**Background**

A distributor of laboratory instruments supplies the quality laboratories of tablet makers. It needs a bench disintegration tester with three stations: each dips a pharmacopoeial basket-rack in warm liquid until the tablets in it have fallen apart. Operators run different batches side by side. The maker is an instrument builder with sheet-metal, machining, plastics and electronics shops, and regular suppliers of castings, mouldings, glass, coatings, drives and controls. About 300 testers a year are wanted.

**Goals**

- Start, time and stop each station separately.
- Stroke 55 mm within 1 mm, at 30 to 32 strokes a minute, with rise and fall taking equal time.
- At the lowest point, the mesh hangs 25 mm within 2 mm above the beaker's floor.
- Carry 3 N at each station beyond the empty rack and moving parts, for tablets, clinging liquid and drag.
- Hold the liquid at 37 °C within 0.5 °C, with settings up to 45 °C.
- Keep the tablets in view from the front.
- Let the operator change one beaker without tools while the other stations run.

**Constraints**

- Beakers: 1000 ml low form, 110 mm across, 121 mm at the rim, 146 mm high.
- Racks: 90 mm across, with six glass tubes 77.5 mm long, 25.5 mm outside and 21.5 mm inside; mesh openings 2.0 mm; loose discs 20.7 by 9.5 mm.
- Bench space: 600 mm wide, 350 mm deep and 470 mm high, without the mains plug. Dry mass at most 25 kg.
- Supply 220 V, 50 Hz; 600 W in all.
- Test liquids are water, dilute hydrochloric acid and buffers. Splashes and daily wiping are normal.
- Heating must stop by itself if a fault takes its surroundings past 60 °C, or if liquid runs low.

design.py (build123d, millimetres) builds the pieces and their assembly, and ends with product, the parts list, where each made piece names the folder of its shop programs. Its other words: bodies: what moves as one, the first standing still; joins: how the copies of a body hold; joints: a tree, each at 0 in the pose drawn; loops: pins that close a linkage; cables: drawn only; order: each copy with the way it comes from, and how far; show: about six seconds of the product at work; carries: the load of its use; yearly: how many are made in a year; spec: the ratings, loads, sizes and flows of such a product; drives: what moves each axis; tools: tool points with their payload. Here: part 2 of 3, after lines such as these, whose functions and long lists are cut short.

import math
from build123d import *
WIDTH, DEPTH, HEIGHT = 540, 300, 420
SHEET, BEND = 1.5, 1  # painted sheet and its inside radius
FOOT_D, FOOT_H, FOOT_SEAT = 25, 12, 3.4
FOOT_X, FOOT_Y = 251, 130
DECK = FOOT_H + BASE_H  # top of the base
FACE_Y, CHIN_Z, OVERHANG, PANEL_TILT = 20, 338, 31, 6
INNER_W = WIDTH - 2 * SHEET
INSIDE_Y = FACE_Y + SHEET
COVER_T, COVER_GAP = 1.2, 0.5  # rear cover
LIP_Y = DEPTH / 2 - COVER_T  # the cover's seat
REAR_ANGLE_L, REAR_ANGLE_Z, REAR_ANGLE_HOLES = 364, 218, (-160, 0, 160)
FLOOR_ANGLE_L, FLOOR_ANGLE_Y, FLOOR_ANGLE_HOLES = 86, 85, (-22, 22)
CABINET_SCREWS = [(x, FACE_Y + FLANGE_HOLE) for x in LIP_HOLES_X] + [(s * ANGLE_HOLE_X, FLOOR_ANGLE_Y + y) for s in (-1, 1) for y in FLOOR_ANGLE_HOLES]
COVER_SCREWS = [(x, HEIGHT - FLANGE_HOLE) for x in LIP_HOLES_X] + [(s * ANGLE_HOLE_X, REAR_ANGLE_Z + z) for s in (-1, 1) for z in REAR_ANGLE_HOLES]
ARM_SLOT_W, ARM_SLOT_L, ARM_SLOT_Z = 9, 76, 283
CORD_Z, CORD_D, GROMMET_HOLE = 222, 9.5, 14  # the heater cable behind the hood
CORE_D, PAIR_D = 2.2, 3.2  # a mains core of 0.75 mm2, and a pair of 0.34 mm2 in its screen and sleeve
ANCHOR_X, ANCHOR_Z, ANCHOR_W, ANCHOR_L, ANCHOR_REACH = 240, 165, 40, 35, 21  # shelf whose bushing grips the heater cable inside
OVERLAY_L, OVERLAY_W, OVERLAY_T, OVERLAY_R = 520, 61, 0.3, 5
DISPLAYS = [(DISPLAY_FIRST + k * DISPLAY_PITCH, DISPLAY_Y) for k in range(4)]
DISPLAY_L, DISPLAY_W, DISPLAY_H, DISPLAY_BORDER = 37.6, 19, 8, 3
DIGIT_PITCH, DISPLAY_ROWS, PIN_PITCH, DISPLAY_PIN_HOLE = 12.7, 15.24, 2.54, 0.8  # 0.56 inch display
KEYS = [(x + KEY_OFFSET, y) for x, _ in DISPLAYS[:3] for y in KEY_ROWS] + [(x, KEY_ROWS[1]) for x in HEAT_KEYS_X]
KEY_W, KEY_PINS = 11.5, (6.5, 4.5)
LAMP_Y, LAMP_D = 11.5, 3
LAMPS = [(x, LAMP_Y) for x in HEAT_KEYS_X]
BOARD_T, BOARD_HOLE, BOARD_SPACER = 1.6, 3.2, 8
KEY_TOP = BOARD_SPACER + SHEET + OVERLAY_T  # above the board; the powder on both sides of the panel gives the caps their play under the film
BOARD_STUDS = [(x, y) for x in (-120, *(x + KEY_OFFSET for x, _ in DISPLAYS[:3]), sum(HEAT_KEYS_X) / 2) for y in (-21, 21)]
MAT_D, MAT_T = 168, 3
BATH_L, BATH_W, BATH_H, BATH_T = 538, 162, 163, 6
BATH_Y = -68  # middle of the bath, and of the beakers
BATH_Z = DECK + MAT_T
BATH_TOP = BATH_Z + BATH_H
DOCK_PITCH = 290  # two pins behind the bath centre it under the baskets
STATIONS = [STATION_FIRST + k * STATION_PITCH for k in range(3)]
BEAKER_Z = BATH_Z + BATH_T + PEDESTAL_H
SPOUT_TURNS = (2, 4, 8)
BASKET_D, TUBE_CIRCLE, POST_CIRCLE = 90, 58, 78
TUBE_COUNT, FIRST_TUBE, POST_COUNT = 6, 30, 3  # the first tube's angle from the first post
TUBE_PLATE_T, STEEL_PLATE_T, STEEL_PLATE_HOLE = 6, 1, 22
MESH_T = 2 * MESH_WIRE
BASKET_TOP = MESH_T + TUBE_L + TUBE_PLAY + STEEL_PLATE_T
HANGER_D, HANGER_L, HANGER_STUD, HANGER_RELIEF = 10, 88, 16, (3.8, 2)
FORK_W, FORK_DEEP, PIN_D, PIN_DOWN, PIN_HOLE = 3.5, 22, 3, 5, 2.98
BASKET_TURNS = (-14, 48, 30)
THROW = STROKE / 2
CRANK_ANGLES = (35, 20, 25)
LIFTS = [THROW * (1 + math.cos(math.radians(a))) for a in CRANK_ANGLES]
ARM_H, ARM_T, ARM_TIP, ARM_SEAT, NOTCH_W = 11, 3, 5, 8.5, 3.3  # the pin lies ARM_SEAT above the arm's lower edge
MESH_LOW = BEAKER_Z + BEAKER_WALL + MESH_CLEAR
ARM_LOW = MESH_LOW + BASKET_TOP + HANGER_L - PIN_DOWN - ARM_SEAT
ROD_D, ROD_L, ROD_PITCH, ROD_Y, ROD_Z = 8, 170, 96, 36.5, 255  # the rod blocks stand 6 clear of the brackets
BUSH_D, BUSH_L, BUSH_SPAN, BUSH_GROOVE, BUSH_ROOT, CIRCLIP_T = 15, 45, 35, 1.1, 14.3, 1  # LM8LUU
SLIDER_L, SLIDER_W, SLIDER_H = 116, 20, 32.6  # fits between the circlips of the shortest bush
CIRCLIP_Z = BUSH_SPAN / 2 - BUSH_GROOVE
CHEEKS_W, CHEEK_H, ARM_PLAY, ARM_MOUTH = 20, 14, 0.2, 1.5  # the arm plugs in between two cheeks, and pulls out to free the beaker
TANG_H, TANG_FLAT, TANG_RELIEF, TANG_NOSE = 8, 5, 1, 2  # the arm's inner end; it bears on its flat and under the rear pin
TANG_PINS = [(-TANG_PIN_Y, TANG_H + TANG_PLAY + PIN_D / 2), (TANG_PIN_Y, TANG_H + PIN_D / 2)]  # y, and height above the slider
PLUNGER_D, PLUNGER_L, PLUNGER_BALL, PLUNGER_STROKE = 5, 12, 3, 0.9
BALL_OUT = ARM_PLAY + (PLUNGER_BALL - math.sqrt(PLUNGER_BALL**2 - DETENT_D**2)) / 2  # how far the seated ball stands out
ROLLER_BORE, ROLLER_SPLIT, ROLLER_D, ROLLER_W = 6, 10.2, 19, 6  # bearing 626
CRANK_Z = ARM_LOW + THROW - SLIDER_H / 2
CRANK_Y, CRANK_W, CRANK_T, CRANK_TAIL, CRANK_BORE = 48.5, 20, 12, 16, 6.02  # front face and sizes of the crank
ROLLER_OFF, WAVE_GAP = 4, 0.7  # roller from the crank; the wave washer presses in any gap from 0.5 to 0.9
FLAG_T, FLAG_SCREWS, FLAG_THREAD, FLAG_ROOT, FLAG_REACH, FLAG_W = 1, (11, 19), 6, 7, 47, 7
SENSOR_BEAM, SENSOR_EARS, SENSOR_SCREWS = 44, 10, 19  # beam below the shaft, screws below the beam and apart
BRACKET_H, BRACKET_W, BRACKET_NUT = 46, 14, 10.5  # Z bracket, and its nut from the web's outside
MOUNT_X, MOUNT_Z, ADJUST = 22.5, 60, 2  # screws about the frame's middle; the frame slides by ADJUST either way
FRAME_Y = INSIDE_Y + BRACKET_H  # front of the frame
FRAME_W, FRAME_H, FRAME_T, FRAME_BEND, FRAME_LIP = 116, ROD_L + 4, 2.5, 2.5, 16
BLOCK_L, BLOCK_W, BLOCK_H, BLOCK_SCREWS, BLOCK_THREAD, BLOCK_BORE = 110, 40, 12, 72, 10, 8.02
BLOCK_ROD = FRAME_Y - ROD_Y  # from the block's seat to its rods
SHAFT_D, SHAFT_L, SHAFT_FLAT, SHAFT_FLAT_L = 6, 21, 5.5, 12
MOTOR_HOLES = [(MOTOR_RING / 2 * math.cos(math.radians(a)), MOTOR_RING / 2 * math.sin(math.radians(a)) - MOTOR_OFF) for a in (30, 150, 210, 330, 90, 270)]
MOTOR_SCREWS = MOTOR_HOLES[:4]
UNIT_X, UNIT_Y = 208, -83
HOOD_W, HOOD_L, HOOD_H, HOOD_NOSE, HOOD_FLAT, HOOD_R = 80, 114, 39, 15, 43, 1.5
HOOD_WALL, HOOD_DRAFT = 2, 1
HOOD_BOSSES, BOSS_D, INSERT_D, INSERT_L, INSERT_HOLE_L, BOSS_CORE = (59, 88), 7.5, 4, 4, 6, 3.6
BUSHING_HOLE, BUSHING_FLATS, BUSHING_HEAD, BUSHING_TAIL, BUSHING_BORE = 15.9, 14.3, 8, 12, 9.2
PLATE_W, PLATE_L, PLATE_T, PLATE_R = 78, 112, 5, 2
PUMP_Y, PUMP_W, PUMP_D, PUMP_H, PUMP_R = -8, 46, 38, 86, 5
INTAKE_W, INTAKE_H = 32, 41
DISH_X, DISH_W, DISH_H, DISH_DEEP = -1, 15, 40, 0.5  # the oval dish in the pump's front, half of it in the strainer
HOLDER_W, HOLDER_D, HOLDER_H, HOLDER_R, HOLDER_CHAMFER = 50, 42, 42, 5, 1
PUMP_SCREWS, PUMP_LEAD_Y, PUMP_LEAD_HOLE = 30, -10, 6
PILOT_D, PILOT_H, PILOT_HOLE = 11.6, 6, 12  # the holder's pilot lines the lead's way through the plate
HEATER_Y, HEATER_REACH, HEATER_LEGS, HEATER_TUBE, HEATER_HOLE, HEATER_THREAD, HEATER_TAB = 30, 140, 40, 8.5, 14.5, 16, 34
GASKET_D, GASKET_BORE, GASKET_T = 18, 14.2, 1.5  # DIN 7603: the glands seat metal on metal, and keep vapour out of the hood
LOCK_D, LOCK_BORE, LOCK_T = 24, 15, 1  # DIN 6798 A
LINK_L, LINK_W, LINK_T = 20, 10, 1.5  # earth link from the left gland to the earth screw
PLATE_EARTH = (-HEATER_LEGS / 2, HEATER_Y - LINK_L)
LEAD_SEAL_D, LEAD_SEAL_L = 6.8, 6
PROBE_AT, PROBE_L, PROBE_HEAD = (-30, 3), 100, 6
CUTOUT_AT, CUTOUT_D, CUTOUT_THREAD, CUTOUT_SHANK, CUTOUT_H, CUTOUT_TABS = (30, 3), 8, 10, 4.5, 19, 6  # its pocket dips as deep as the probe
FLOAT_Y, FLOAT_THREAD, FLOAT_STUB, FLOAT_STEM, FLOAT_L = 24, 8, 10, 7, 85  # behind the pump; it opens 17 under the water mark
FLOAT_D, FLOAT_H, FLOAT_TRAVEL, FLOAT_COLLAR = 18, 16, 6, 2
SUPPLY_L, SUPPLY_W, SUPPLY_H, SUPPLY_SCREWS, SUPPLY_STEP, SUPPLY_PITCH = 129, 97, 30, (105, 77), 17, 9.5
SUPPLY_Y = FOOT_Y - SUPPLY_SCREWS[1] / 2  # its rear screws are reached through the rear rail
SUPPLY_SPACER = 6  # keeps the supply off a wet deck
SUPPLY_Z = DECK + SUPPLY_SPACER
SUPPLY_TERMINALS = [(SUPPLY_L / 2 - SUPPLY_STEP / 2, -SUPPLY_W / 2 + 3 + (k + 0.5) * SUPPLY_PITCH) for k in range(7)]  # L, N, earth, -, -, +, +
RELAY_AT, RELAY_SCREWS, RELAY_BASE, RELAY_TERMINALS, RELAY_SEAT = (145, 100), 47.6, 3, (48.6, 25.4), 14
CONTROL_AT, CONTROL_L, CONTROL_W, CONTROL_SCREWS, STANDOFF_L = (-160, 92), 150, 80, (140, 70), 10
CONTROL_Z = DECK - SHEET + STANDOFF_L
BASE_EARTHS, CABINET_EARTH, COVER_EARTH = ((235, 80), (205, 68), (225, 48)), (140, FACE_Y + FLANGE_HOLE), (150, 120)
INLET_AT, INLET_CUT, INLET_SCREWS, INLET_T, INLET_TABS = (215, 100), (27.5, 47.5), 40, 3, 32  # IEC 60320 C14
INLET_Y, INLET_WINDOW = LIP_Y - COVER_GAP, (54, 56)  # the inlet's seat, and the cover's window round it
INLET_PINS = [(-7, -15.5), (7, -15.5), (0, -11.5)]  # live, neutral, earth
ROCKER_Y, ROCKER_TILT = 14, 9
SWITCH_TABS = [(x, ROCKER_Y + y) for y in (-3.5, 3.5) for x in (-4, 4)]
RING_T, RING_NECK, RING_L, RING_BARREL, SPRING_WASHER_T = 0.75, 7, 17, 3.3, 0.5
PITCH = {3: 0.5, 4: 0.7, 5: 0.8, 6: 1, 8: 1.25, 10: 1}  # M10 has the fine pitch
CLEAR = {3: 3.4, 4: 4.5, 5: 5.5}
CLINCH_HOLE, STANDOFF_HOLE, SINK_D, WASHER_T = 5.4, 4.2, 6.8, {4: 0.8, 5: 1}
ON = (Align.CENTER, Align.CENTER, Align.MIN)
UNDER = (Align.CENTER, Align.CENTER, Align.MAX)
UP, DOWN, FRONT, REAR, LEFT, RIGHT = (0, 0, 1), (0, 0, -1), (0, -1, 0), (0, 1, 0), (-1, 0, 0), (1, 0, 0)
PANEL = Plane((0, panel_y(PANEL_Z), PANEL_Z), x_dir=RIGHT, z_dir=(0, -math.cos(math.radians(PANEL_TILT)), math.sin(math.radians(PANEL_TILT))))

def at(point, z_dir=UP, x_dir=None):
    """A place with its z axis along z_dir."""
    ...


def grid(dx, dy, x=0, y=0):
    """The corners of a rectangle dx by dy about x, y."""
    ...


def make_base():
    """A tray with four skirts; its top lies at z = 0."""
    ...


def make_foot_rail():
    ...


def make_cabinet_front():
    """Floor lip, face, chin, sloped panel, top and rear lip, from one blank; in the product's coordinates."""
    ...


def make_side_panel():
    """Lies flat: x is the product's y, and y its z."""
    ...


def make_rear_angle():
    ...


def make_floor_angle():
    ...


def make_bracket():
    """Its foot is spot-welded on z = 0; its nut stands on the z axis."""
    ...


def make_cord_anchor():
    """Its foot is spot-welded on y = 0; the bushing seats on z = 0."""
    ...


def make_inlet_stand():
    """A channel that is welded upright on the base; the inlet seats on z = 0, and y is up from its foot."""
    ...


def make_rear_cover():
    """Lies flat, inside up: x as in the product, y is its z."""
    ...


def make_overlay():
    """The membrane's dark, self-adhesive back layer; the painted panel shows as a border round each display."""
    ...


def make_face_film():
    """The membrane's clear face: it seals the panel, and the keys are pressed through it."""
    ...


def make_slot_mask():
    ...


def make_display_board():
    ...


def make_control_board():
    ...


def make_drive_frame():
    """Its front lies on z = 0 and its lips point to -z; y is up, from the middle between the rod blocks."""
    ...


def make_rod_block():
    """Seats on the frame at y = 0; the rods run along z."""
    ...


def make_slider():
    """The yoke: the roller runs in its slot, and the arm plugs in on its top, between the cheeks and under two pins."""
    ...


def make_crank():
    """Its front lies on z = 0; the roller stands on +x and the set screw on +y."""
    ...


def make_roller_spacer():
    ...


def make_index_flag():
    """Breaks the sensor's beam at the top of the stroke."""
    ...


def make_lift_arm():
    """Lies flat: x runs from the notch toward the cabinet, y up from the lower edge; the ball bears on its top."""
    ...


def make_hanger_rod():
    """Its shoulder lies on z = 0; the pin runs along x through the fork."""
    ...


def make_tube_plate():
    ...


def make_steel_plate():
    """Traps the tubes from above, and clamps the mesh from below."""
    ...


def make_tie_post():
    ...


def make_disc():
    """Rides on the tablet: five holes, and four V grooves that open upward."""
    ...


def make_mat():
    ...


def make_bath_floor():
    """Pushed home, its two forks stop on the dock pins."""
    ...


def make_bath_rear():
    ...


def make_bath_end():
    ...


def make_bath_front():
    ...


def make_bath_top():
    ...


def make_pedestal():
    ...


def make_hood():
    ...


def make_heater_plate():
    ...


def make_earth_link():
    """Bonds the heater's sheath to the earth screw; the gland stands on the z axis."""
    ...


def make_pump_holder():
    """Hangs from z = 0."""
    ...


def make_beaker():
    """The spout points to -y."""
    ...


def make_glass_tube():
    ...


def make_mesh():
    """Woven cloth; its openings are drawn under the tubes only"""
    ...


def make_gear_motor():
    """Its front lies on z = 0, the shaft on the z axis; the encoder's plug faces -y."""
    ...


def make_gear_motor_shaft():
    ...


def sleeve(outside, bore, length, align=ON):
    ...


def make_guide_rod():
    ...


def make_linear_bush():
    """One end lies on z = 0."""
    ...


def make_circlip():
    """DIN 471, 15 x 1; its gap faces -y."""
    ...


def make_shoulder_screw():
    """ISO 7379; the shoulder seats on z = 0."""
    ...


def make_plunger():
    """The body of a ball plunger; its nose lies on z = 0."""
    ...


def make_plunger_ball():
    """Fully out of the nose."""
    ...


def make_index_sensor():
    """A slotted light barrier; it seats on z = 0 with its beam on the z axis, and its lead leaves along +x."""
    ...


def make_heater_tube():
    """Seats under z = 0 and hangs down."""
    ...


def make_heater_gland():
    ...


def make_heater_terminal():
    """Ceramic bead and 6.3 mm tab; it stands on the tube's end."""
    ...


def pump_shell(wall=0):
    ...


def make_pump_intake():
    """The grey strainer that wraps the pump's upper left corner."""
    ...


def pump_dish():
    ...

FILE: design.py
def make_pump_strainer():
    blank, dish = make_pump_intake(), pump_dish()
    with BuildPart() as strainer:
        add(blank)
        add(dish, mode=Mode.SUBTRACT)
        with BuildSketch(Plane.XZ.offset(PUMP_D / 2)):
            with Locations((DISH_X, -INTAKE_H + 7.5)), GridLocations(3.2, 2.8, 3, 5):
                Circle(0.9)
        extrude(amount=-1.5, mode=Mode.SUBTRACT)
    return strainer.part


def make_pump():
    """Hangs from z = 0; its nozzle blows along the bath, to -x."""
    intake, dish = make_pump_intake(), pump_dish()
    with BuildPart() as pump:
        extrude(pump_shell(), amount=-PUMP_H)
        fillet(pump.edges().group_by(Axis.Z)[0], 2)
        add(intake, mode=Mode.SUBTRACT)
        add(dish, mode=Mode.SUBTRACT)
        with Locations(at((-PUMP_W / 2, 4, -INTAKE_H / 2), LEFT)):
            Cylinder(7, 3, align=ON)
            Cylinder(5, 12, mode=Mode.SUBTRACT)
        with Locations((0, 0, -PUMP_H)), GridLocations(3.5, 0, 10, 1):
            Box(1.5, PUMP_D, 1.5, align=ON, mode=Mode.SUBTRACT)  # ribs of the foot
        with GridLocations(PUMP_SCREWS, 0, 2, 1):
            Hole(4 / 2, 10)
    return pump.part


def make_probe():
    with BuildPart() as probe:
        with BuildSketch():
            RegularPolygon(5, 6, major_radius=False, rotation=30)
        extrude(amount=PROBE_HEAD)
        Cylinder(6 / 2, PLATE_T, align=UNDER)
        Cylinder(2, PROBE_L, align=UNDER)
        fillet(probe.edges().group_by(Axis.Z)[0], 1.5)
    return probe.part


def make_cutout():
    """A bimetal switch in the tip of a steel pocket; its hexagon seats on z = 0."""
    with BuildPart() as cutout:
        with BuildSketch():
            RegularPolygon(13 / 2, 6, major_radius=False, rotation=30)
        extrude(amount=PROBE_HEAD)
        Cylinder(CUTOUT_THREAD / 2, CUTOUT_SHANK, align=UNDER)
        Cylinder(CUTOUT_D / 2, PROBE_L, align=UNDER)
        fillet(cutout.edges().group_by(Axis.Z)[0], 3)
        Cylinder(5.5, 11, align=ON)  # ceramic
        with GridLocations(0, CUTOUT_TABS, 1, 2):
            Box(4.8, 0.8, CUTOUT_H, align=ON)
    return cutout.part


def make_float_stem():
    """A reed switch in a tube, with two collars for the float; its hexagon seats under z = 0."""
    with BuildPart() as stem:
        with BuildSketch():
            RegularPolygon(12 / 2, 6, major_radius=False)
        extrude(amount=-4)
        Cylinder(FLOAT_THREAD / 2, FLOAT_STUB, align=ON)
        Cylinder(FLOAT_STEM / 2, FLOAT_L, align=UNDER)
        with Locations((0, 0, -FLOAT_L), (0, 0, FLOAT_COLLAR + FLOAT_H + FLOAT_TRAVEL - FLOAT_L)):
            Cylinder(6, FLOAT_COLLAR, align=ON)
    return stem.part


def make_lock_washer():
    """Its twisted teeth are drawn flat"""
    with BuildPart() as washer:
        with BuildSketch():
            Circle(LOCK_D / 2)
            Circle(LOCK_BORE / 2, mode=Mode.SUBTRACT)
            with PolarLocations(LOCK_D / 2, 18):
                Rectangle(4.5, 0.5, mode=Mode.SUBTRACT)
        extrude(amount=LOCK_T)
    return washer.part


def make_strain_relief():
    """Its head seats on z = 0 and faces the pull; the bore is 0.3 tight on the cable."""
    with BuildPart() as bushing:
        Cylinder(BUSHING_HOLE / 2 - 0.1, 3, align=UNDER)
        with Locations((0, 0, -3)):
            Cone(BUSHING_HOLE / 2 - 0.9, BUSHING_HOLE / 2 + 0.5, BUSHING_TAIL - 3, align=UNDER)  # snaps behind the wall
        Box(2 * BUSHING_HOLE, BUSHING_FLATS - 0.2, 3 * BUSHING_TAIL, mode=Mode.INTERSECT)
        with BuildSketch():
            Circle(BUSHING_HOLE / 2 + 1.5)
            Rectangle(2 * BUSHING_HOLE, BUSHING_FLATS + 2.4, mode=Mode.INTERSECT)
        extrude(amount=BUSHING_HEAD)
        Hole(BUSHING_BORE / 2)
    return bushing.part


def make_grommet():
    """A snap-in bushing; the panel's outside lies on z = 0."""
    neck, barb, flange = GROMMET_HOLE / 2 - 0.1, 0.4, 2
    with BuildPart() as grommet:
        Cylinder(GROMMET_HOLE / 2 + flange, flange, align=ON)
        fillet(grommet.edges().group_by(Axis.Z)[-1], 1.2)
        Cylinder(neck, SHEET + 0.2, align=UNDER)
        with Locations((0, 0, -SHEET - 0.2)):
            Cone(neck - barb, GROMMET_HOLE / 2 + barb, 6, align=UNDER)
            with PolarLocations(0, 2, angular_range=180):
                Box(2 * GROMMET_HOLE, 1.5, 6, align=UNDER, mode=Mode.SUBTRACT)  # parts the four fingers
        Hole(CORD_D / 2 + 0.5)
    return grommet.part


# ---------------------------------------------------------------- bought: electrics


def make_supply():
    """Stands on z = 0 with its terminals at +x."""
    with BuildPart() as supply:
        with Locations((-SUPPLY_STEP / 2, 0)):
            Box(SUPPLY_L - SUPPLY_STEP, SUPPLY_W, SUPPLY_H, align=ON)
        Box(SUPPLY_L, SUPPLY_W, 5, align=ON)
        with Locations(*SUPPLY_TERMINALS):
            Box(SUPPLY_STEP, SUPPLY_PITCH, 17, align=ON)
            Cylinder(3.3, 19.5, align=ON)  # screws
            with GridLocations(0, SUPPLY_PITCH, 1, 2):
                Box(SUPPLY_STEP, 1.5, 25, align=ON)  # barriers
        with Locations((-SUPPLY_STEP / 2, 0, SUPPLY_H)), GridLocations(12, 10, 8, 8):
            Hole(3, 1)  # vents
        with Locations(*[at((x, y, 0), DOWN) for x, y in grid(*SUPPLY_SCREWS)]):
            Hole(3 / 2, 3.5)
    return supply.part


def make_relay():
    """Stands on z = 0; mains terminals at +x, control at -x."""
    with BuildPart() as relay:
        with BuildSketch():
            RectangleRounded(60, 45, 2)
        extrude(amount=23)
        with Locations((0, 0, RELAY_BASE)), GridLocations(RELAY_SCREWS + 10, 0, 2, 1):
            Box(20, 10, 23, align=ON, mode=Mode.SUBTRACT)
        with Locations((0, 0, RELAY_SEAT)), GridLocations(*RELAY_TERMINALS, 2, 2):
            Box(12, 11, 10, align=ON, mode=Mode.SUBTRACT)
            Cylinder(3.5, 3.5, align=ON)
        with GridLocations(RELAY_SCREWS, 0, 2, 1):
            Hole(CLEAR[4] / 2)
    return relay.part


def make_inlet():
    """C14 inlet with fuse drawer and switch; its flange seats on z = 0, and the cord comes from +z."""
    behind, well = 24, 16.5
    with BuildPart() as inlet:
        with BuildSketch():
            RectangleRounded(31, 51.5, 2)
            with GridLocations(INLET_SCREWS, 0, 2, 1):
                Circle(5)
            make_hull()
        extrude(amount=INLET_T)
        with BuildSketch():
            RectangleRounded(INLET_CUT[0] - 0.4, INLET_CUT[1] - 0.4, 2.3)
        extrude(amount=-behind)
        with BuildSketch(Plane.XY.offset(INLET_T)):
            Polygon((-12.3, -21.8), (12.3, -21.8), (12.3, -10.2), (7.3, -5.2), (-7.3, -5.2), (-12.3, -10.2), align=None)
        extrude(amount=-well, mode=Mode.SUBTRACT)
        with Locations(*[(x, y, INLET_T - well - 0.5) for x, y in INLET_PINS]):
            Box(2, 4, 15.5, align=ON)
        with Locations(*[(x, y, -behind) for x, y in INLET_PINS + SWITCH_TABS]):
            Box(0.8, 4.8, 2 * (INLET_TABS - behind))
        with Locations((0, ROCKER_Y, INLET_T)):
            Box(19.2, 13, 18, mode=Mode.SUBTRACT)  # the rocker's well
        with Locations((0, 0, INLET_T)), GridLocations(INLET_SCREWS, 0, 2, 1):
            CounterSinkHole(CLEAR[3] / 2, 3.2)
        with BuildSketch(Plane.XY.offset(INLET_T)):
            with Locations((0, 0.3)):
                Rectangle(24, 8)
                Rectangle(23, 7, mode=Mode.SUBTRACT)  # fuse drawer
            with Locations((0, -2.7)):
                Rectangle(7, 2)  # its notch
        extrude(amount=-1.5, mode=Mode.SUBTRACT)
    return inlet.part


def make_rocker():
    """Its pivot is the y axis."""
    with BuildPart() as rocker:
        with BuildSketch(Plane.XZ):
            Polygon((-8.8, 3.2), (0, 1.8), (8.8, 3.2), (8.2, -3), (-8.2, -3), align=None)
        extrude(amount=6.3, both=True)
    return rocker.part


def make_ring_terminal():
    """Its wire leaves along +x."""
    with BuildPart() as terminal:
        with BuildSketch():
            Circle(4)
            with Locations((RING_NECK / 2 - 0.1, 0)):
                Rectangle(RING_NECK - 0.2, 0.85 * RING_BARREL)
            Circle(2.15, mode=Mode.SUBTRACT)
        extrude(amount=RING_T)
        with BuildSketch(Plane.YZ.offset(RING_NECK - 0.8)):
            with Locations((0, RING_BARREL / 2)):
                Circle(RING_BARREL / 2)
                Circle(RING_BARREL / 2 - RING_T, mode=Mode.SUBTRACT)
        extrude(amount=4.8)
    return terminal.part


def make_ring_sleeve():
    with BuildPart() as cover:
        with BuildSketch(Plane.YZ.offset(RING_NECK)):
            with Locations((0, RING_BARREL / 2)):
                Circle(2.15)
                Circle(RING_BARREL / 2 + 0.03, mode=Mode.SUBTRACT)
        extrude(amount=RING_L - RING_NECK)
        fillet(cover.edges().filter_by(GeomType.CIRCLE).group_by(Axis.X)[-1].sort_by(SortBy.RADIUS)[-1], 0.2)
    return cover.part


def segments():
    """Three figures of seven bars and a point."""
    lean, wide, high = 8, 7, 6.4
    shift = high / 2 * math.tan(math.radians(lean))
    with BuildSketch() as bars:
        with GridLocations(DIGIT_PITCH, 0, 3, 1):
            with Locations(*[(2 * k * shift, k * high) for k in (-1, 0, 1)]):
                Rectangle(wide - 1.8, 1.3)
            with Locations(*[(i * wide / 2 + j * shift, j * high / 2) for i in (-1, 1) for j in (-1, 1)]):
                Rectangle(1.3, high - 1.2, rotation=-lean)
            with Locations((4.8, -high)):
                Rectangle(1.2, 1.2)
    return bars.sketch


def make_display_segments():
    """The red resin light guides, cast as one inside the reflector."""
    with BuildPart() as guides:
        with Locations((0, 0, 2)):
            Box(DISPLAY_L - 2, DISPLAY_W - 2, 1, align=UNDER)
        extrude(Plane.XY.offset(2) * segments(), amount=DISPLAY_H - 2)
    return guides.part


def make_display():
    with BuildPart() as display:
        Box(DISPLAY_L, DISPLAY_W, DISPLAY_H, align=ON)
        Box(DISPLAY_L - 2, DISPLAY_W - 2, 2, align=ON, mode=Mode.SUBTRACT)
        extrude(segments(), amount=DISPLAY_H, mode=Mode.SUBTRACT)
        with GridLocations(0, DISPLAY_ROWS + 2, 1, 2):
            Box(6 * PIN_PITCH, 3, 1, align=ON)  # ledges that carry the pins
        with GridLocations(PIN_PITCH, DISPLAY_ROWS, 6, 2):
            Box(0.5, 0.5, 3.5, align=UNDER)
        Box(DISPLAY_L, DISPLAY_W, 3 * DISPLAY_H, mode=Mode.INTERSECT)
    return display.part


def make_key_switch():
    with BuildPart() as switch:
        Box(6, 6, 3.5, align=ON)
        with GridLocations(*KEY_PINS, 2, 2):
            Box(0.6, 0.7, 6)
        Cylinder(1.75, 7, align=ON)
    return switch.part


def make_key_cap():
    with BuildPart() as cap:
        with BuildSketch(Plane.XY.offset(KEY_TOP)):
            RectangleRounded(KEY_W, KEY_W, 1.2)
        extrude(amount=-5)
        fillet(cap.edges().group_by(Axis.Z)[-1], 0.8)
        Cylinder(1.75, 7, align=ON, mode=Mode.SUBTRACT)
    return cap.part


def make_lamp():
    """A 3 mm LED on its spacer."""
    with BuildPart() as lamp:
        Cylinder(LAMP_D / 2, DISPLAY_H, align=ON)
        fillet(lamp.edges().group_by(Axis.Z)[-1], 1.2)
        Cylinder(2, 3.4, align=ON)
        with GridLocations(PIN_PITCH, 0, 2, 1):
            Box(0.5, 0.5, 3, align=UNDER)
    return lamp.part


# ---------------------------------------------------------------- bought: fasteners


def pan_screw(d, length):
    """ISO 7045"""
    head, high = {3: (5.6, 2.4), 4: (8, 3.1)}[d]
    with BuildPart() as screw:
        Cylinder(head / 2, high, align=ON)
        fillet(screw.edges().group_by(Axis.Z)[-1], 0.55 * high)
        Cylinder(d / 2, length, align=UNDER)
        with Locations((0, 0, high)), PolarLocations(0, 2, angular_range=180):
            Box(d, 0.22 * d, high, mode=Mode.SUBTRACT)
    return screw.part


def cap_screw(d, length):
    """ISO 4762"""
    head, key = {3: (5.5, 2.5), 4: (7, 3)}[d]
    with BuildPart() as screw:
        Cylinder(head / 2, d, align=ON)
        Cylinder(d / 2, length, align=UNDER)
        with BuildSketch(Plane.XY.offset(d)):
            RegularPolygon(key / 2, 6, major_radius=False)
        extrude(amount=-0.55 * d, mode=Mode.SUBTRACT)
    return screw.part


def button_screw(length):
    """ISO 7380, M3"""
    head, high = 5.7, 1.65
    with BuildPart() as screw:
        with BuildSketch(Plane.XZ):
            with BuildLine():
                Polyline((1.3, high), (0, high), (0, -length), (1.5, -length), (1.5, 0), (head / 2, 0), (head / 2, 0.35))
                RadiusArc((head / 2, 0.35), (1.3, high), -3)
            make_face()
        revolve(axis=Axis.Z)
        with BuildSketch(Plane.XY.offset(high)):
            RegularPolygon(1, 6, major_radius=False)
        extrude(amount=-1.05, mode=Mode.SUBTRACT)
    return screw.part


def countersunk_screw(length):
    """ISO 10642, M3"""
    with BuildPart() as screw:
        Cone(1.5, 3.36, 1.86, align=UNDER)
        Cylinder(1.5, length, align=UNDER)
        with BuildSketch():
            RegularPolygon(1, 6, major_radius=False)
        extrude(amount=-1.3, mode=Mode.SUBTRACT)
    return screw.part


def set_screw(length):
    """ISO 4026, M4"""
    with BuildPart() as screw:
        Cylinder(2, length, align=UNDER)
        chamfer(screw.edges().group_by(Axis.Z)[0], 0.5)
        with BuildSketch():
            RegularPolygon(1, 6, major_radius=False)
        extrude(amount=-2.3, mode=Mode.SUBTRACT)
    return screw.part


def nut(d, flats, high):
    with BuildPart() as hexagon:
        with BuildSketch():
            RegularPolygon(flats / 2, 6, major_radius=False)
            Circle(d / 2, mode=Mode.SUBTRACT)
        extrude(amount=high)
    return hexagon.part


def make_lock_nut():
    """ISO 7040, M5"""
    hexagon = nut(5, 8, 4.7)
    with BuildPart() as lock:
        add(hexagon)
        with Locations((0, 0, 4.7)):
            Cone(3.75, 3.2, 1.5, align=ON)  # holds the nylon ring
        Hole(5 / 2)
    return lock.part


def make_clinch_nut():
    with BuildPart() as clinch:
        Cylinder(7.9 / 2, 2, align=ON)
        Cylinder(CLINCH_HOLE / 2, 0.9, align=UNDER)
        Hole(2)
    return clinch.part


def clinch_stud(d, length):
    """Its head lies flush in the sheet's far face, at z = 0."""
    with BuildPart() as stud:
        Cylinder(d / 2, length, align=ON)
        chamfer(stud.edges().group_by(Axis.Z)[-1], 0.12 * d)
    return stud.part


def dowel(length):
    """ISO 2338"""
    with BuildPart() as pin:
        Cylinder(PIN_D / 2, length, align=ON)
        chamfer(pin.edges().filter_by(GeomType.CIRCLE), 0.3)
    return pin.part


def make_foot():
    with BuildPart() as foot:
        Cone(FOOT_D / 2 - 1.5, FOOT_D / 2, FOOT_H, align=UNDER)
        fillet(foot.edges().group_by(Axis.Z)[0], 1.5)
        with Locations(at((0, 0, -FOOT_H), DOWN)):
            CounterBoreHole(2.15, 4.5, FOOT_H - FOOT_SEAT)
    return foot.part


# ---------------------------------------------------------------- places

FEET = grid(2 * FOOT_X, 2 * FOOT_Y)
DOCK_PINS = [(s * DOCK_PITCH / 2, BATH_Y + (BATH_W + STANDOFF_HOLE) / 2) for s in (-1, 1)]
RELAY_HOLES = [(RELAY_AT[0] + s * RELAY_SCREWS / 2, RELAY_AT[1]) for s in (-1, 1)]
BOARD_FACE = PANEL.location * Pos(0, 0, -SHEET - BOARD_SPACER)  # the display board's front
STUD_PLACES = [PANEL.location * at((x, y, -SHEET), DOWN) for x, y in BOARD_STUDS]
BRACKETS = [at((x + dx, INSIDE_Y, z), REAR, RIGHT if dx > 0 else LEFT) for x in STATIONS for dx, z in grid(2 * MOUNT_X, 2 * MOUNT_Z, y=ROD_Z)]
FRAMES = [at((x, FRAME_Y, ROD_Z), FRONT) for x in STATIONS]
MOTORS = [at((x, FRAME_Y + FRAME_T, CRANK_Z), FRONT) for x in STATIONS]
SENSORS = [at((x, FRAME_Y, CRANK_Z - SENSOR_BEAM), FRONT) for x in STATIONS]
CRANKS = [at((x, CRANK_Y, CRANK_Z), FRONT, UP) * Rot(0, 0, -a) for x, a in zip(STATIONS, CRANK_ANGLES)]
ROLLERS = [c * Pos(THROW, 0, ROLLER_OFF) for c in CRANKS]
SLIDERS = [Pos(x, ROD_Y, ARM_LOW + lift - SLIDER_H / 2) for x, lift in zip(STATIONS, LIFTS)]
PLUNGERS = [p * at((ARM_T / 2 + ARM_PLAY, 0, (SLIDER_H + TANG_H) / 2), LEFT) for p in SLIDERS]
BLOCKS = [Pos(x, FRAME_Y, ROD_Z + s * (ROD_L - BLOCK_H) / 2) for x in STATIONS for s in (-1, 1)]
HANGERS = [Pos(x, BATH_Y, MESH_LOW + lift + BASKET_TOP) for x, lift in zip(STATIONS, LIFTS)]
PINS = [(h * Pos(0, 0, HANGER_L - PIN_DOWN)).position for h in HANGERS]
BASKETS = [h * Pos(0, 0, -BASKET_TOP) * Rot(0, 0, a) for h, a in zip(HANGERS, BASKET_TURNS)]
TUBES = [b * p for b in BASKETS for p in PolarLocations(TUBE_CIRCLE / 2, TUBE_COUNT, FIRST_TUBE).local_locations]
POSTS = [b * p for b in BASKETS for p in PolarLocations(POST_CIRCLE / 2, POST_COUNT).local_locations]
WALL_Z = (BATH_Z + BATH_T + BATH_TOP) / 2
UNIT = Pos(UNIT_X, UNIT_Y, BATH_TOP)
GLANDS = [UNIT * Pos(s * HEATER_LEGS / 2, HEATER_Y, -GASKET_T) for s in (-1, 1)]
CORD_EXIT = UNIT_Y + HOOD_L / 2 - (CORD_Z - BATH_TOP - PLATE_T) * math.tan(math.radians(HOOD_DRAFT))
BUSHING = at((UNIT_X, CORD_EXIT, CORD_Z), REAR) * Rot(HOOD_DRAFT, 0, 0)
ANCHOR = Pos(ANCHOR_X, INSIDE_Y, ANCHOR_Z)
FLOAT = UNIT * Pos(0, FLOAT_Y, FLOAT_COLLAR - FLOAT_L)  # on its lower collar, in a dry bath
NUT_SEATS = [g * Pos(0, 0, GASKET_T + PLATE_T + link) for g, link in zip(GLANDS, (LINK_T, 0))]
INLET = at((INLET_AT[0], INLET_Y, INLET_AT[1]), REAR, LEFT)
ROCKER = INLET * Pos(0, ROCKER_Y, INLET_T - 1)
EARTHS = [*(Pos(x, y, DECK) for x, y in BASE_EARTHS), Pos(*CABINET_EARTH, DECK + SHEET), at((COVER_EARTH[0], LIP_Y, COVER_EARTH[1]), FRONT), UNIT * Pos(*PLATE_EARTH, PLATE_T + LINK_T)]
RING_STACKS = ((90,), (180, 90), (180, 90), (0,), (90,), (0,))  # which way each earth wire leaves its stud
RINGS = [e * Pos(0, 0, WASHER_T[4] + k * RING_T) * Rot(0, 0, a) for e, stack in zip(EARTHS, RING_STACKS) for k, a in enumerate(stack)]
RING_TOPS = [e * Pos(0, 0, WASHER_T[4] + len(stack) * RING_T) for e, stack in zip(EARTHS, RING_STACKS)]

if __name__ == "__main__":
    rail, side, rear_angle, floor_angle, mask = make_foot_rail(), make_side_panel(), make_rear_angle(), make_floor_angle(), make_slot_mask()
    frame, block, slider, crank, spacer, flag, arm = make_drive_frame(), make_rod_block(), make_slider(), make_crank(), make_roller_spacer(), make_index_flag(), make_lift_arm()
    hanger, tube_plate, steel_plate, post, disc = make_hanger_rod(), make_tube_plate(), make_steel_plate(), make_tie_post(), make_disc()
    bath_end, pedestal, beaker, tube, mesh = make_bath_end(), make_pedestal(), make_beaker(), make_glass_tube(), make_mesh()
    motor, shaft, rod, bush, circlip, shoulder_screw, sensor = make_gear_motor(), make_gear_motor_shaft(), make_guide_rod(), make_linear_bush(), make_circlip(), make_shoulder_screw(), make_index_sensor()
    inner_ring, outer_ring = sleeve(ROLLER_SPLIT, ROLLER_BORE, ROLLER_W), sleeve(ROLLER_D, ROLLER_SPLIT, ROLLER_W)
    gland, terminal, ring, foot, bracket, pin, clinch = make_heater_gland(), make_heater_terminal(), make_ring_terminal(), make_foot(), make_bracket(), dowel(HANGER_D), make_clinch_nut()
    display, guides, key_switch, key_cap, lamp = make_display(), make_display_segments(), make_key_switch(), make_key_cap(), make_lamp()
    m3x5, m3x6, m3x10, m3x12, m4x6, m4x8 = pan_screw(3, 5), pan_screw(3, 6), pan_screw(3, 10), pan_screw(3, 12), pan_screw(4, 6), pan_screw(4, 8)
    cap10, cap55, button12, sunk8, sunk10, grub = cap_screw(4, 10), cap_screw(4, 55), button_screw(12), countersunk_screw(8), countersunk_screw(10), set_screw(6)
    nut3, nut4, nut5, nut14 = nut(3, 5.5, 2.4), nut(4, 7, 3.2), make_lock_nut(), nut(14, 21, 7)
    stud3, stud4, washer4, washer5 = clinch_stud(3, 15), clinch_stud(4, 10), sleeve(9, 4.3, WASHER_T[4]), sleeve(10, 5.3, WASHER_T[5])
    standoff, board_spacer, insert = sleeve(STANDOFF_HOLE, 3, STANDOFF_L), sleeve(6, 3.2, BOARD_SPACER), sleeve(INSERT_D, 3, INSERT_L, UNDER)
    spring3, spring4, spring6 = sleeve(7, 3.2, SPRING_WASHER_T), sleeve(9, 4.3, SPRING_WASHER_T), sleeve(12, 6.4, SPRING_WASHER_T)  # wave washers, drawn flat
    ring_sleeve, gasket, lock_washer, bushing = make_ring_sleeve(), sleeve(GASKET_D, GASKET_BORE, GASKET_T), make_lock_washer(), make_strain_relief()
    tang_pin, plunger, ball, supply_spacer = dowel(CHEEKS_W), make_plunger(), make_plunger_ball(), sleeve(6, 3.2, SUPPLY_SPACER)
    under_cover = -STEEL_PLATE_T - TUBE_PLATE_T

    assembly = Compound(children=[
        Pos(0, 0, DECK) * make_base(),  # Base-1
        *[Pos(0, s * FOOT_Y, FOOT_H) * rail for s in (-1, 1)],  # Foot rail
        *[Pos(x, y, FOOT_H + SHEET) * clinch for x, y in FEET],  # Foot nut
        *[Pos(x, y, FOOT_H) * foot for x, y in FEET],  # Foot
        *[at((x, y, FOOT_H - FOOT_SEAT), DOWN) * m4x8 for x, y in FEET],  # Foot screw
        Pos(0, 0, 0) * make_cabinet_front(),  # Cabinet front-1
        *[at((x, 0, 0), RIGHT) * side for x in (-WIDTH / 2, INNER_W / 2)],  # Side panel
        *[at((s * INNER_W / 2, LIP_Y, REAR_ANGLE_Z), (0, 0, s), (-s, 0, 0)) * rear_angle for s in (-1, 1)],  # Rear angle
        *[at((s * INNER_W / 2, FLOOR_ANGLE_Y, DECK), (0, s, 0), (-s, 0, 0)) * floor_angle for s in (-1, 1)],  # Floor angle
        *[Pos(x, y, DECK + SHEET) * clinch for x, y in CABINET_SCREWS],  # Cabinet nut
        *[at((x, y, DECK - SHEET), DOWN) * m4x6 for x, y in CABINET_SCREWS],  # Cabinet screw
        at((0, DEPTH / 2, 0), FRONT) * make_rear_cover(),  # Rear cover-1
        *[at((x, LIP_Y - SHEET, z), FRONT) * clinch for x, z in COVER_SCREWS],  # Cover nut
        *[at((x, DEPTH / 2, z), REAR) * m4x6 for x, z in COVER_SCREWS],  # Cover screw
        *[at((x, INSIDE_Y, ARM_SLOT_Z), REAR) * mask for x in STATIONS],  # Slot mask
        PANEL.location * make_overlay(),  # Overlay-1
        PANEL.location * Pos(0, 0, OVERLAY_T) * make_face_film(),  # Face film-1
        *[p * Pos(0, 0, -SHEET) * stud3 for p in STUD_PLACES],  # Board stud
        *[p * board_spacer for p in STUD_PLACES],  # Board spacer
        *[p * Pos(0, 0, BOARD_SPACER + BOARD_T) * nut3 for p in STUD_PLACES],  # Board nut
        BOARD_FACE * Pos(0, 0, -BOARD_T) * make_display_board(),  # Display board-1

        *[BOARD_FACE * Pos(p) * display for p in DISPLAYS],  # LED display
        *[BOARD_FACE * Pos(p) * guides for p in DISPLAYS],  # LED display segments
        *[BOARD_FACE * Pos(p) * key_switch for p in KEYS],  # Key switch
        *[BOARD_FACE * Pos(p) * key_cap for p in KEYS],  # Key cap
        BOARD_FACE * Pos(LAMPS[0]) * lamp,  # Heating lamp-1
        BOARD_FACE * Pos(LAMPS[1]) * lamp,  # Fault lamp-1
        *[Pos(x, y, DECK - SHEET) * standoff for x, y in grid(*CONTROL_SCREWS, *CONTROL_AT)],  # Standoff
        Pos(*CONTROL_AT, CONTROL_Z) * make_control_board(),  # Control board-1
        *[Pos(x, y, CONTROL_Z + BOARD_T) * m3x10 for x, y in grid(*CONTROL_SCREWS, *CONTROL_AT)],  # Control board screw
        *[Pos(x, y, DECK) * supply_spacer for x, y in grid(*SUPPLY_SCREWS, y=SUPPLY_Y)],  # Supply spacer
        Pos(0, SUPPLY_Y, SUPPLY_Z) * make_supply(),  # Power supply-1
        *[at((x, y, DECK - SHEET), DOWN) * spring3 for x, y in grid(*SUPPLY_SCREWS, y=SUPPLY_Y)],  # Supply washer
        *[at((x, y, DECK - SHEET - SPRING_WASHER_T), DOWN) * m3x10 for x, y in grid(*SUPPLY_SCREWS, y=SUPPLY_Y)],  # Supply screw
        Pos(*RELAY_AT, DECK) * make_relay(),  # Solid state relay-1
        *[at((x, y, DECK - SHEET), DOWN) * clinch for x, y in RELAY_HOLES],  # Relay nut
        *[Pos(x, y, DECK + RELAY_BASE) * m4x8 for x, y in RELAY_HOLES],  # Relay screw
        at((INLET_AT[0], INLET_Y, DECK), REAR, LEFT) * make_inlet_stand(),  # Inlet stand-1
        INLET * make_inlet(),  # Mains inlet-1
        ROCKER * Rot(0, -ROCKER_TILT, 0) * make_rocker(),  # Mains rocker-1
        *[INLET * Pos(s * INLET_SCREWS / 2, 0, INLET_T + 0.16) * sunk8 for s in (-1, 1)],  # Inlet screw
        *[INLET * at((s * INLET_SCREWS / 2, 0, -SHEET), DOWN) * nut3 for s in (-1, 1)],  # Inlet nut
        *[e * Pos(0, 0, -t) * stud4 for e, t in zip(EARTHS, [SHEET] * 4 + [COVER_T])],  # Earth stud
        *[e * washer4 for e in EARTHS],  # Earth washer
        *[p * ring for p in RINGS],  # Earth terminal
        *[p * ring_sleeve for p in RINGS],  # Terminal sleeve
        *[p * spring4 for p in RING_TOPS],  # Spring washer
        *[p * Pos(0, 0, SPRING_WASHER_T) * nut4 for p in RING_TOPS[:-1]],  # Earth nut
        RING_TOPS[-1] * Pos(0, 0, SPRING_WASHER_T) * m4x8,  # Earth screw-1
        at((UNIT_X, FACE_Y, CORD_Z), FRONT) * make_grommet(),  # Grommet-1
        *[b * bracket for b in BRACKETS],  # Bracket
        *[b * at((0, 0, BRACKET_H - SHEET), DOWN) * clinch for b in BRACKETS],  # Bracket nut
        ANCHOR * make_cord_anchor(),  # Cord anchor-1
        *[b * Pos(0, 0, BRACKET_H + FRAME_T) * m4x8 for b in BRACKETS],  # Frame screw
        *[f * frame for f in FRAMES],  # Drive frame
        *[m * motor for m in MOTORS],  # Gear motor
        *[c * Pos(0, 0, CRANK_Y - FRAME_Y - FRAME_T) * shaft for c in CRANKS],  # Gear motor shaft
        *[m * Pos(x, y, FRAME_T) * m3x5 for m in MOTORS for x, y in MOTOR_SCREWS],  # Motor screw
        *[p * sensor for p in SENSORS],  # Index sensor
        *[p * Pos(s * SENSOR_SCREWS / 2, -SENSOR_EARS, 3) * m3x6 for p in SENSORS for s in (-1, 1)],  # Sensor screw
        *[c * crank for c in CRANKS],  # Crank
        *[c * at((0, SHAFT_FLAT - SHAFT_D / 2 + 6, -CRANK_T / 2), REAR) * grub for c in CRANKS],  # Crank set screw
        *[c * Pos(0, 0, -CRANK_T - FLAG_T) * flag for c in CRANKS],  # Index flag
        *[c * at((-x, 0, -CRANK_T - FLAG_T), DOWN) * m3x5 for c in CRANKS for x in FLAG_SCREWS],  # Flag screw
        *[c * Pos(THROW, 0) * spring6 for c in CRANKS],  # Wave washer
        *[c * Pos(THROW, 0, WAVE_GAP) * spacer for c in CRANKS],  # Roller spacer
        *[c * Pos(THROW, 0) * shoulder_screw for c in CRANKS],  # Crank pin
        *[r * inner_ring for r in ROLLERS],  # Roller inner ring
        *[r * outer_ring for r in ROLLERS],  # Roller outer ring
        *[b * block for b in BLOCKS],  # Rod block
        *[b * at((s * BLOCK_SCREWS / 2, FRAME_T, 0), REAR) * cap10 for b in BLOCKS for s in (-1, 1)],  # Block screw
        *[b * at((s * ROD_PITCH / 2, -BLOCK_ROD - ROD_D / 2 - 6, 0), FRONT) * grub for b in BLOCKS for s in (-1, 1)],  # Rod set screw
        *[Pos(x + s * ROD_PITCH / 2, ROD_Y, ROD_Z) * rod for x in STATIONS for s in (-1, 1)],  # Guide rod
        *[p * slider for p in SLIDERS],  # Slider
        *[p * Pos(s * ROD_PITCH / 2, 0, -BUSH_L / 2) * bush for p in SLIDERS for s in (-1, 1)],  # Linear ball bush
        *[p * Pos(s * ROD_PITCH / 2, 0, z) * Rot(0, 0, -90 * s) * circlip for p in SLIDERS for s in (-1, 1) for z in (CIRCLIP_Z, -CIRCLIP_Z - CIRCLIP_T)],  # Circlip
        *[at((x - ARM_T / 2, BATH_Y, ARM_LOW + lift), RIGHT) * arm for x, lift in zip(STATIONS, LIFTS)],  # Lift arm
        *[p * at((-CHEEKS_W / 2, y, SLIDER_H / 2 + z), RIGHT) * tang_pin for p in SLIDERS for y, z in TANG_PINS],  # Tang pin
        *[p * plunger for p in PLUNGERS],  # Ball plunger
        *[p * Pos(0, 0, BALL_OUT - PLUNGER_STROKE) * ball for p in PLUNGERS],  # Plunger ball
        *[h * hanger for h in HANGERS],  # Hanger rod
        *[at(p - (HANGER_D / 2, 0, 0), RIGHT) * pin for p in PINS],  # Hanger pin
        *[h * at((0, 0, under_cover), DOWN) * washer5 for h in HANGERS],  # Hanger washer
        *[h * at((0, 0, under_cover - WASHER_T[5]), DOWN) * nut5 for h in HANGERS],  # Hanger nut
        *[b * Pos(0, 0, z) * steel_plate for b in BASKETS for z in (-STEEL_PLATE_T, BASKET_TOP - STEEL_PLATE_T)],  # Steel plate
        *[b * Pos(0, 0, z) * tube_plate for b in BASKETS for z in (MESH_T, BASKET_TOP + under_cover)],  # Tube plate
        *[b * mesh for b in BASKETS],  # Mesh
        *[p * Pos(0, 0, MESH_T + TUBE_PLATE_T) * post for p in POSTS],  # Tie post
        *[p * Pos(0, 0, BASKET_TOP) * spring3 for p in POSTS],  # Upper basket washer
        *[p * Pos(0, 0, BASKET_TOP + SPRING_WASHER_T) * m3x12 for p in POSTS],  # Upper basket screw
        *[p * at((0, 0, -STEEL_PLATE_T), DOWN) * spring3 for p in POSTS],  # Lower basket washer
        *[p * at((0, 0, -STEEL_PLATE_T - SPRING_WASHER_T), DOWN) * button12 for p in POSTS],  # Lower basket screw
        *[p * Pos(0, 0, MESH_T) * tube for p in TUBES],  # Glass tube
        *[p * Pos(0, 0, MESH_T) * disc for p in TUBES],  # Disc
        *[Pos(x, y, DECK - SHEET) * standoff for x, y in DOCK_PINS],  # Dock pin
        Pos(0, (MAT_D - DEPTH) / 2, DECK) * make_mat(),  # Mat-1
        Pos(0, BATH_Y, BATH_Z) * make_bath_floor(),  # Bath floor-1
        at((0, BATH_Y - BATH_W / 2 + BATH_T, WALL_Z), FRONT) * make_bath_front(),  # Bath front-1
        at((0, BATH_Y + BATH_W / 2, WALL_Z), FRONT) * make_bath_rear(),  # Bath rear-1
        *[at((x, BATH_Y, WALL_Z), RIGHT) * bath_end for x in (-BATH_L / 2, BATH_L / 2 - BATH_T)],  # Bath end
        Pos(0, BATH_Y, BATH_TOP - BATH_T) * make_bath_top(),  # Bath top-1
        *[Pos(x, BATH_Y, BATH_Z + BATH_T) * pedestal for x in STATIONS],  # Pedestal
        *[Pos(x, BATH_Y, BEAKER_Z) * Rot(0, 0, a) * beaker for x, a in zip(STATIONS, SPOUT_TURNS)],  # Beaker
        UNIT * make_heater_plate(),  # Heater plate-1
        UNIT * Pos(0, 0, PLATE_T) * make_hood(),  # Hood-1
        *[UNIT * at((x, y, PLATE_T), DOWN) * insert for x, y in grid(*HOOD_BOSSES)],  # Hood insert
        *[UNIT * at((x, y, 0.04), DOWN) * sunk10 for x, y in grid(*HOOD_BOSSES)],  # Hood screw
        *[p * bushing for p in (BUSHING, ANCHOR * Pos(0, ANCHOR_REACH))],  # Strain relief
        UNIT * Pos(0, HEATER_Y, -GASKET_T) * make_heater_tube(),  # Heater-1
        *[g * gland for g in GLANDS],  # Heater gland
        *[g * Pos(0, 0, HEATER_THREAD + 3) * terminal for g in GLANDS],  # Heater terminal
        *[g * gasket for g in GLANDS],  # Heater gasket
        GLANDS[0] * Pos(0, 0, GASKET_T + PLATE_T) * make_earth_link(),  # Earth link-1
        *[p * lock_washer for p in NUT_SEATS],  # Lock washer
        *[p * Pos(0, 0, LOCK_T) * nut14 for p in NUT_SEATS],  # Heater nut
        UNIT * Pos(0, PUMP_Y) * make_pump_holder(),  # Pump holder-1
        UNIT * Pos(0, PUMP_Y, -HOLDER_H) * make_pump(),  # Pump-1
        UNIT * Pos(0, PUMP_Y, -HOLDER_H) * make_pump_strainer(),  # Pump strainer-1
        *[UNIT * Pos(s * PUMP_SCREWS / 2, PUMP_Y, PLATE_T) * spring4 for s in (-1, 1)],  # Pump washer
        *[UNIT * Pos(s * PUMP_SCREWS / 2, PUMP_Y, PLATE_T + SPRING_WASHER_T) * cap55 for s in (-1, 1)],  # Pump screw
        UNIT * Pos(0, PUMP_Y + PUMP_LEAD_Y, PILOT_H) * sleeve(LEAD_SEAL_D, PAIR_D, LEAD_SEAL_L, UNDER),  # Lead seal-1
        UNIT * Pos(*PROBE_AT, PLATE_T) * make_probe(),  # Temperature probe-1
        UNIT * Pos(*CUTOUT_AT, PLATE_T) * make_cutout(),  # Thermal cut-out-1
        UNIT * Pos(0, FLOAT_Y) * make_float_stem(),  # Float switch-1
        FLOAT * sleeve(FLOAT_D, FLOAT_STEM + 1, FLOAT_H),  # Float-1
    ])

# ---------------------------------------------------------------- product


def copies(name, count, first=1):
    return [f"{name}-{k}" for k in range(first, first + count)]


def share(name, count, k):
    """The copies that belong to station k, counted from 1."""
    return copies(name, count, (k - 1) * count + 1)


def pairs(first, second, how):
    """Joins each of the first to its share of the second."""
    return [[name, second[k * len(second) // len(first)], how] for k, name in enumerate(first)]


def put(names, way=None, travel=20):
    names = [names] if isinstance(names, str) else names
    return {"put": names, "from": list(way), "travel": travel} if way else {"put": names}


def way(place, direction=UP):
    """A direction of a place, in the product's coordinates."""
    return [round(c, 5) for c in (place * Pos(direction)).position - place.position]


def thread(male, d, start, end, pitch=None):
    return {"male": male, "d": d, "pitch": pitch or PITCH[d], "from": list(start), "to": list(end)}


def made(folder, material, finish, **more):
    return {"folder": folder, "material": material, "finish": finish, **more}


def bought(name, finish, material, grams, **more):
    return {"bought": name, "finish": finish, "material": material, "grams": grams, **more}


def standard(name, finish="zinc steel"):
    return {"bought": name, "finish": finish}


def stainless(name):
    return {"bought": name, "finish": "stainless steel", "material": "stainless steel 316"}


CREAM, GREY = "#e9e6dc paint", "#5c5c66 paint"
GEAR_MOTOR = "gear motor 37 mm, 24 V, 60 rpm, 0.5 N m, encoder"
HEATER = "tubular heating element 220 V 500 W, water, U 40 x 140, cold ends 80 below the glands, M14, with thermal fuse"
FLOAT_NAME = "miniature float switch, reed, opens at low level, 50 V 0.5 A, M8 x 85, polypropylene"
PLUNGER_NAME = "ball plunger M5 x 12, slot, steel, 6 to 12 N"
PUMP = "submersible water pump 24 V DC 6 W, 300 l/h, brushless"
INLET_NAME = "IEC appliance inlet with switch and fuse, C14, 10 A, screwed"
DISPLAY_NAME = "LED display, 3 digits, 0.56 inch, red, common cathode"
RING_NAME = "crimp ring terminal M4, red, 0.5-1.5 mm2"
KEY_NAME = "tactile switch 6 x 6 x 7 with square cap"
NUMBERS = (1, 2, 3)  # of the stations
INWARD = way(PANEL.location, DOWN)

PIECES = {
    "Base": made("base", "steel DC01", GREY),
    "Foot rail": made("foot_rail", "steel DC01", GREY),
    "Inlet stand": made("inlet_stand", "steel DC01", GREY),
    "Cabinet front": made("cabinet_front", "steel DC01", CREAM),
    "Side panel": made("side_panel", "steel DC01", CREAM),
    "Rear angle": made("rear_angle", "steel DC01", CREAM),
    "Floor angle": made("floor_angle", "steel DC01", CREAM),
    "Bracket": made("bracket", "steel DC01", CREAM),
    "Cord anchor": made("cord_anchor", "steel DC01", CREAM),
    "Rear cover": made("rear_cover", "steel DC01", CREAM),
    "Slot mask": made("slot_mask", "ABS", "black plastic"),
    "Overlay": made("overlay", "PET", "#2e303c plastic"),
    "Face film": made("face_film", "PET", "clear"),
    "Display board": made("display_board", "FR4", "green plastic"),
    "Control board": made("control_board", "FR4", "green plastic"),
    "Drive frame": made("drive_frame", "steel DC01", "blackened steel"),
    "Rod block": made("rod_block", "aluminium 6061-T6", "aluminium"),
    "Slider": made("slider", "aluminium 6061-T6", "aluminium"),
    "Crank": made("crank", "aluminium 6061-T6", "aluminium"),
    "Roller spacer": made("roller_spacer", "brass C360", "brass"),
    "Index flag": made("index_flag", "stainless steel 304", "stainless steel"),
    "Lift arm": made("lift_arm", "stainless steel 304", "stainless steel"),  # quarter-hard strip, against a knock from the side
    "Hanger rod": made("hanger_rod", "stainless steel 316", "stainless steel", threads=[thread(True, 5, (0, 0, -HANGER_RELIEF[1]), (0, 0, -HANGER_STUD))]),
    "Steel plate": made("steel_plate", "stainless steel 316", "stainless steel"),
    "Tube plate": made("tube_plate", "acrylic", "clear"),
    "Tie post": made("tie_post", "stainless steel 316", "stainless steel"),
    "Disc": made("disc", "acrylic", "clear"),
    "Mat": made("mat", "rubber EPDM", "#5f8a6e plastic"),
    "Bath floor": made("bath_floor", "acrylic", "clear"),
    "Bath front": made("bath_front", "acrylic", "clear"),
    "Bath rear": made("bath_rear", "acrylic", "clear"),
    "Bath end": made("bath_end", "acrylic", "clear"),
    "Bath top": made("bath_top", "acrylic", "clear"),
    "Pedestal": made("pedestal", "acrylic", "clear"),
    "Heater plate": made("heater_plate", "aluminium 6061-T6", "white paint"),
    "Earth link": made("earth_link", "stainless steel 304", "stainless steel"),
    "Hood": made("hood", "ABS V0", "#d3cfc8 plastic"),
    "Pump holder": made("pump_holder", "acetal (POM)", "white plastic"),
    "Foot": bought("rubber foot 25 x 12, screw hole M4, 20 kg", "black rubber", "rubber", 7),  # on an uneven bench one foot can carry 17 kg
    "Foot nut": standard("CLINCH M4"),
    "Cabinet nut": standard("CLINCH M4"),
    "Cover nut": standard("CLINCH M4"),
    "Bracket nut": standard("CLINCH M4"),
    "Relay nut": standard("CLINCH M4"),
    "Standoff": standard("STANDOFF M3x10"),
    "Foot screw": standard("ISO7045 M4x8"),
    "Cabinet screw": standard("ISO7045 M4x6"),
    "Cover screw": standard("ISO7045 M4x6"),
    "Relay screw": standard("ISO7045 M4x8"),
    "Frame screw": standard("ISO7045 M4x8"),
    "Control board screw": standard("ISO7045 M3x10"),
    "Sensor screw": standard("ISO7045 M3x6"),
    "Tang pin": stainless("ISO2338 3x20"),
    "Supply washer": standard("DIN137 M3"),
    "Supply screw": standard("ISO7045 M3x10"),  # enters 2, the most that the supply allows
    "Motor screw": standard("ISO7045 M3x5"),  # enters 2.5 of the 3 that the gearbox allows; set with thread lock
    "Flag screw": standard("ISO7045 M3x5"),  # set with thread lock
    "Inlet screw": standard("ISO10642 M3x8"),
    "Block screw": standard("ISO4762 M4x10", "blackened steel"),
    "Crank set screw": standard("ISO4026 M4x6", "blackened steel"),  # on the shaft's flat; set with thread lock
    "Rod set screw": standard("ISO4026 M4x6", "blackened steel"),  # set with thread lock
    "Board nut": standard("ISO4032 M3"),
    "Inlet nut": standard("ISO4032 M3"),
    "Earth nut": standard("ISO4032 M4"),
    "Spring washer": standard("DIN137 M4"),
    "Wave washer": standard("DIN137 M6", "blackened steel"),
    "Hood insert": standard("INSERT M3x4", "brass"),
    "Hood screw": stainless("ISO10642 M3x10"),
    "Pump washer": stainless("DIN137 M4"),
    "Pump screw": stainless("ISO4762 M4x55"),
    "Earth screw": stainless("ISO7045 M4x8"),
    "Earth washer": stainless("ISO7089 M4"),
    "Heater nut": stainless("ISO4035 M14x1.5"),
    "Upper basket washer": stainless("DIN137 M3"),  # keeps the screws tight as the acrylic settles
    "Lower basket washer": stainless("DIN137 M3"),
    "Upper basket screw": stainless("ISO7045 M3x12"),
    "Lower basket screw": stainless("ISO7380 M3x12"),  # low heads, to pass over the beaker's rim
    "Hanger pin": stainless("ISO2338 3x10"),
    "Hanger washer": stainless("ISO7089 M5"),
    "Hanger nut": stainless("ISO7040 M5"),
    "Roller inner ring": standard("BEARING 626", "steel"),
    "Roller outer ring": standard("BEARING 626", "steel"),
    "Board stud": standard("STUD M3x15"),
    "Earth stud": standard("STUD M4x10"),
    "Dock pin": stainless("STANDOFF M3x10"),  # its smooth barrel is the pin
    "Board spacer": bought("round spacer M3 x 8, bore 3.2, outside 6, nylon", "white plastic", "PA6", 0.18),
    "Supply spacer": bought("aluminium round spacer M3 x 6, plain, outside 6", "aluminium", "aluminium", 0.33),
    "Ball plunger": bought(PLUNGER_NAME, "blackened steel", "mild steel", 1.4, threads=[thread(True, PLUNGER_D, (0, 0, -PLUNGER_L), (0, 0, 0))]),  # set flush, with thread lock
    "Plunger ball": bought(PLUNGER_NAME, "steel", "hardened steel", 0.11),
    "Crank pin": bought("shoulder screw 6 x 10, M5, ISO 7379, 12.9", "blackened steel", "steel", 5.9, threads=[thread(True, 5, (0, 0, 0), (0, 0, -9.5))]),  # set with thread lock
    "Guide rod": bought("linear shaft 8 h6 x 170, hardened and ground, 60 HRC", "chrome", "hardened shaft steel", 67),
    "Linear ball bush": bought("linear ball bush 8 x 15 x 45, long, 431 N", "steel", "steel", 31),
    "Circlip": bought("shaft circlip DIN 471 15 x 1, groove 14.3 x 1.1", "blackened steel", "spring steel", 0.7, flexible=True),
    "Gear motor": bought(GEAR_MOTOR, "steel", "steel", 170, threads=[thread(False, 3, (x, y, 0), (x, y, -3)) for x, y in MOTOR_HOLES]),
    "Gear motor shaft": bought(GEAR_MOTOR, "steel", "steel", 7),
    "Index sensor": bought("slotted optical sensor, 5 mm gap, 5 to 24 V, NPN, with lead", "black plastic", "PBT", 10),
    "LED display": bought(DISPLAY_NAME, "#4b3634 plastic", "PBT", 4),
    "LED display segments": bought(DISPLAY_NAME, "#ff4030 plastic", "epoxy", 2),
    "Key switch": bought(KEY_NAME, "black plastic", "PA6", 0.3),
    "Key cap": bought(KEY_NAME, "#e4e4e0 plastic", "ABS", 0.5),
    "Heating lamp": bought("LED 3 mm, green, 20 mA, on a spacer", "#6f9a6a plastic", "epoxy", 0.2),
    "Fault lamp": bought("LED 3 mm, red, 20 mA, on a spacer", "#b02820 plastic", "epoxy", 0.2),
    "Power supply": bought("enclosed power supply 24 V 108 W, 4.5 A, 129 x 97 x 30", "aluminium", "aluminium", 340, threads=[thread(False, 3, (x, y, 0), (x, y, 2)) for x, y in grid(*SUPPLY_SCREWS)]),
    "Solid state relay": bought("solid state relay 10 A, 24 to 380 V AC, control 3 to 32 V DC", "black plastic", "PBT", 103),
    "Mains inlet": bought(INLET_NAME, "black plastic", "PA6", 28),
    "Mains rocker": bought(INLET_NAME, "red plastic", "PC", 1.5),
    "Earth terminal": bought(RING_NAME, "tin", "copper, tinned", 0.56),
    "Terminal sleeve": bought(RING_NAME, "red plastic", "pvc", 0.08),
    "Grommet": bought("snap-in grommet for a 14 mm hole, bore 10.5, 1.5 mm panel, nylon", "black plastic", "PA6", 0.8),
    "Strain relief": bought("strain relief bushing, hole 15.9 x 14.3, round cord 9.2", "black plastic", "PA6", 3),  # holds 150 N
    "Heater": bought(HEATER, "stainless steel", "stainless steel 316", 83),
    "Heater gland": bought(HEATER, "stainless steel", "stainless steel 316", 22, threads=[thread(True, 14, (0, 0, 0), (0, 0, HEATER_THREAD), 1.5)]),
    "Heater terminal": bought(HEATER, "white plastic", "ceramic", 1.5),
    "Heater gasket": bought("flat sealing ring DIN 7603 14 x 18 x 1.5, aluminium, for M14", "aluminium", "aluminium", 0.4),
    "Lock washer": bought("serrated lock washer DIN 6798 A 15, for M14, stainless", "stainless steel", "stainless steel 304", 2),
    "Lead seal": bought("silicone wire seal 6.8 x 6, for a 6 mm bore and a 3.2 mm lead", "blue rubber", "silicone", 0.2),
    "Thermal cut-out": bought("immersion thermal cut-out, bimetal, opens at 55 C, self-holding until the mains is off, 250 V 6 A, stainless pocket 8 x 100, M10 x 1", "stainless steel", "stainless steel 316", 24, threads=[thread(True, CUTOUT_THREAD, (0, 0, 0), (0, 0, -CUTOUT_SHANK))]),
    "Float switch": bought(FLOAT_NAME, "white plastic", "PP", 5, threads=[thread(True, FLOAT_THREAD, (0, 0, 0), (0, 0, FLOAT_STUB))]),
    "Float": bought(FLOAT_NAME, "white plastic", "PP", 2.2),
    "Temperature probe": bought("NTC temperature probe 10 k, stainless, 4 x 100, M6", "stainless steel", "stainless steel 316", 12, threads=[thread(True, 6, (0, 0, 0), (0, 0, -PLATE_T))]),
    "Pump": bought(PUMP, "#141418 plastic", "ABS", 190, threads=[thread(False, 4, (s * PUMP_SCREWS / 2, 0, 0), (s * PUMP_SCREWS / 2, 0, -10)) for s in (-1, 1)]),
    "Pump strainer": bought(PUMP, "#3c3c44 plastic", "ABS", 3),
    "Beaker": bought("beaker 1000 ml, low form, with spout, borosilicate glass", "clear", "glass", 270),
    "Glass tube": bought("disintegration tube 25.5 x 21.5 x 77.5, borosilicate glass", "clear", "glass", 25),
    "Mesh": bought("woven wire mesh disc 90, opening 2.0, wire 0.6, stainless 316", "stainless steel", "stainless steel 316", 11),
}

BATH_WALLS = ["Bath front-1", "Bath rear-1", *copies("Bath end", 2)]
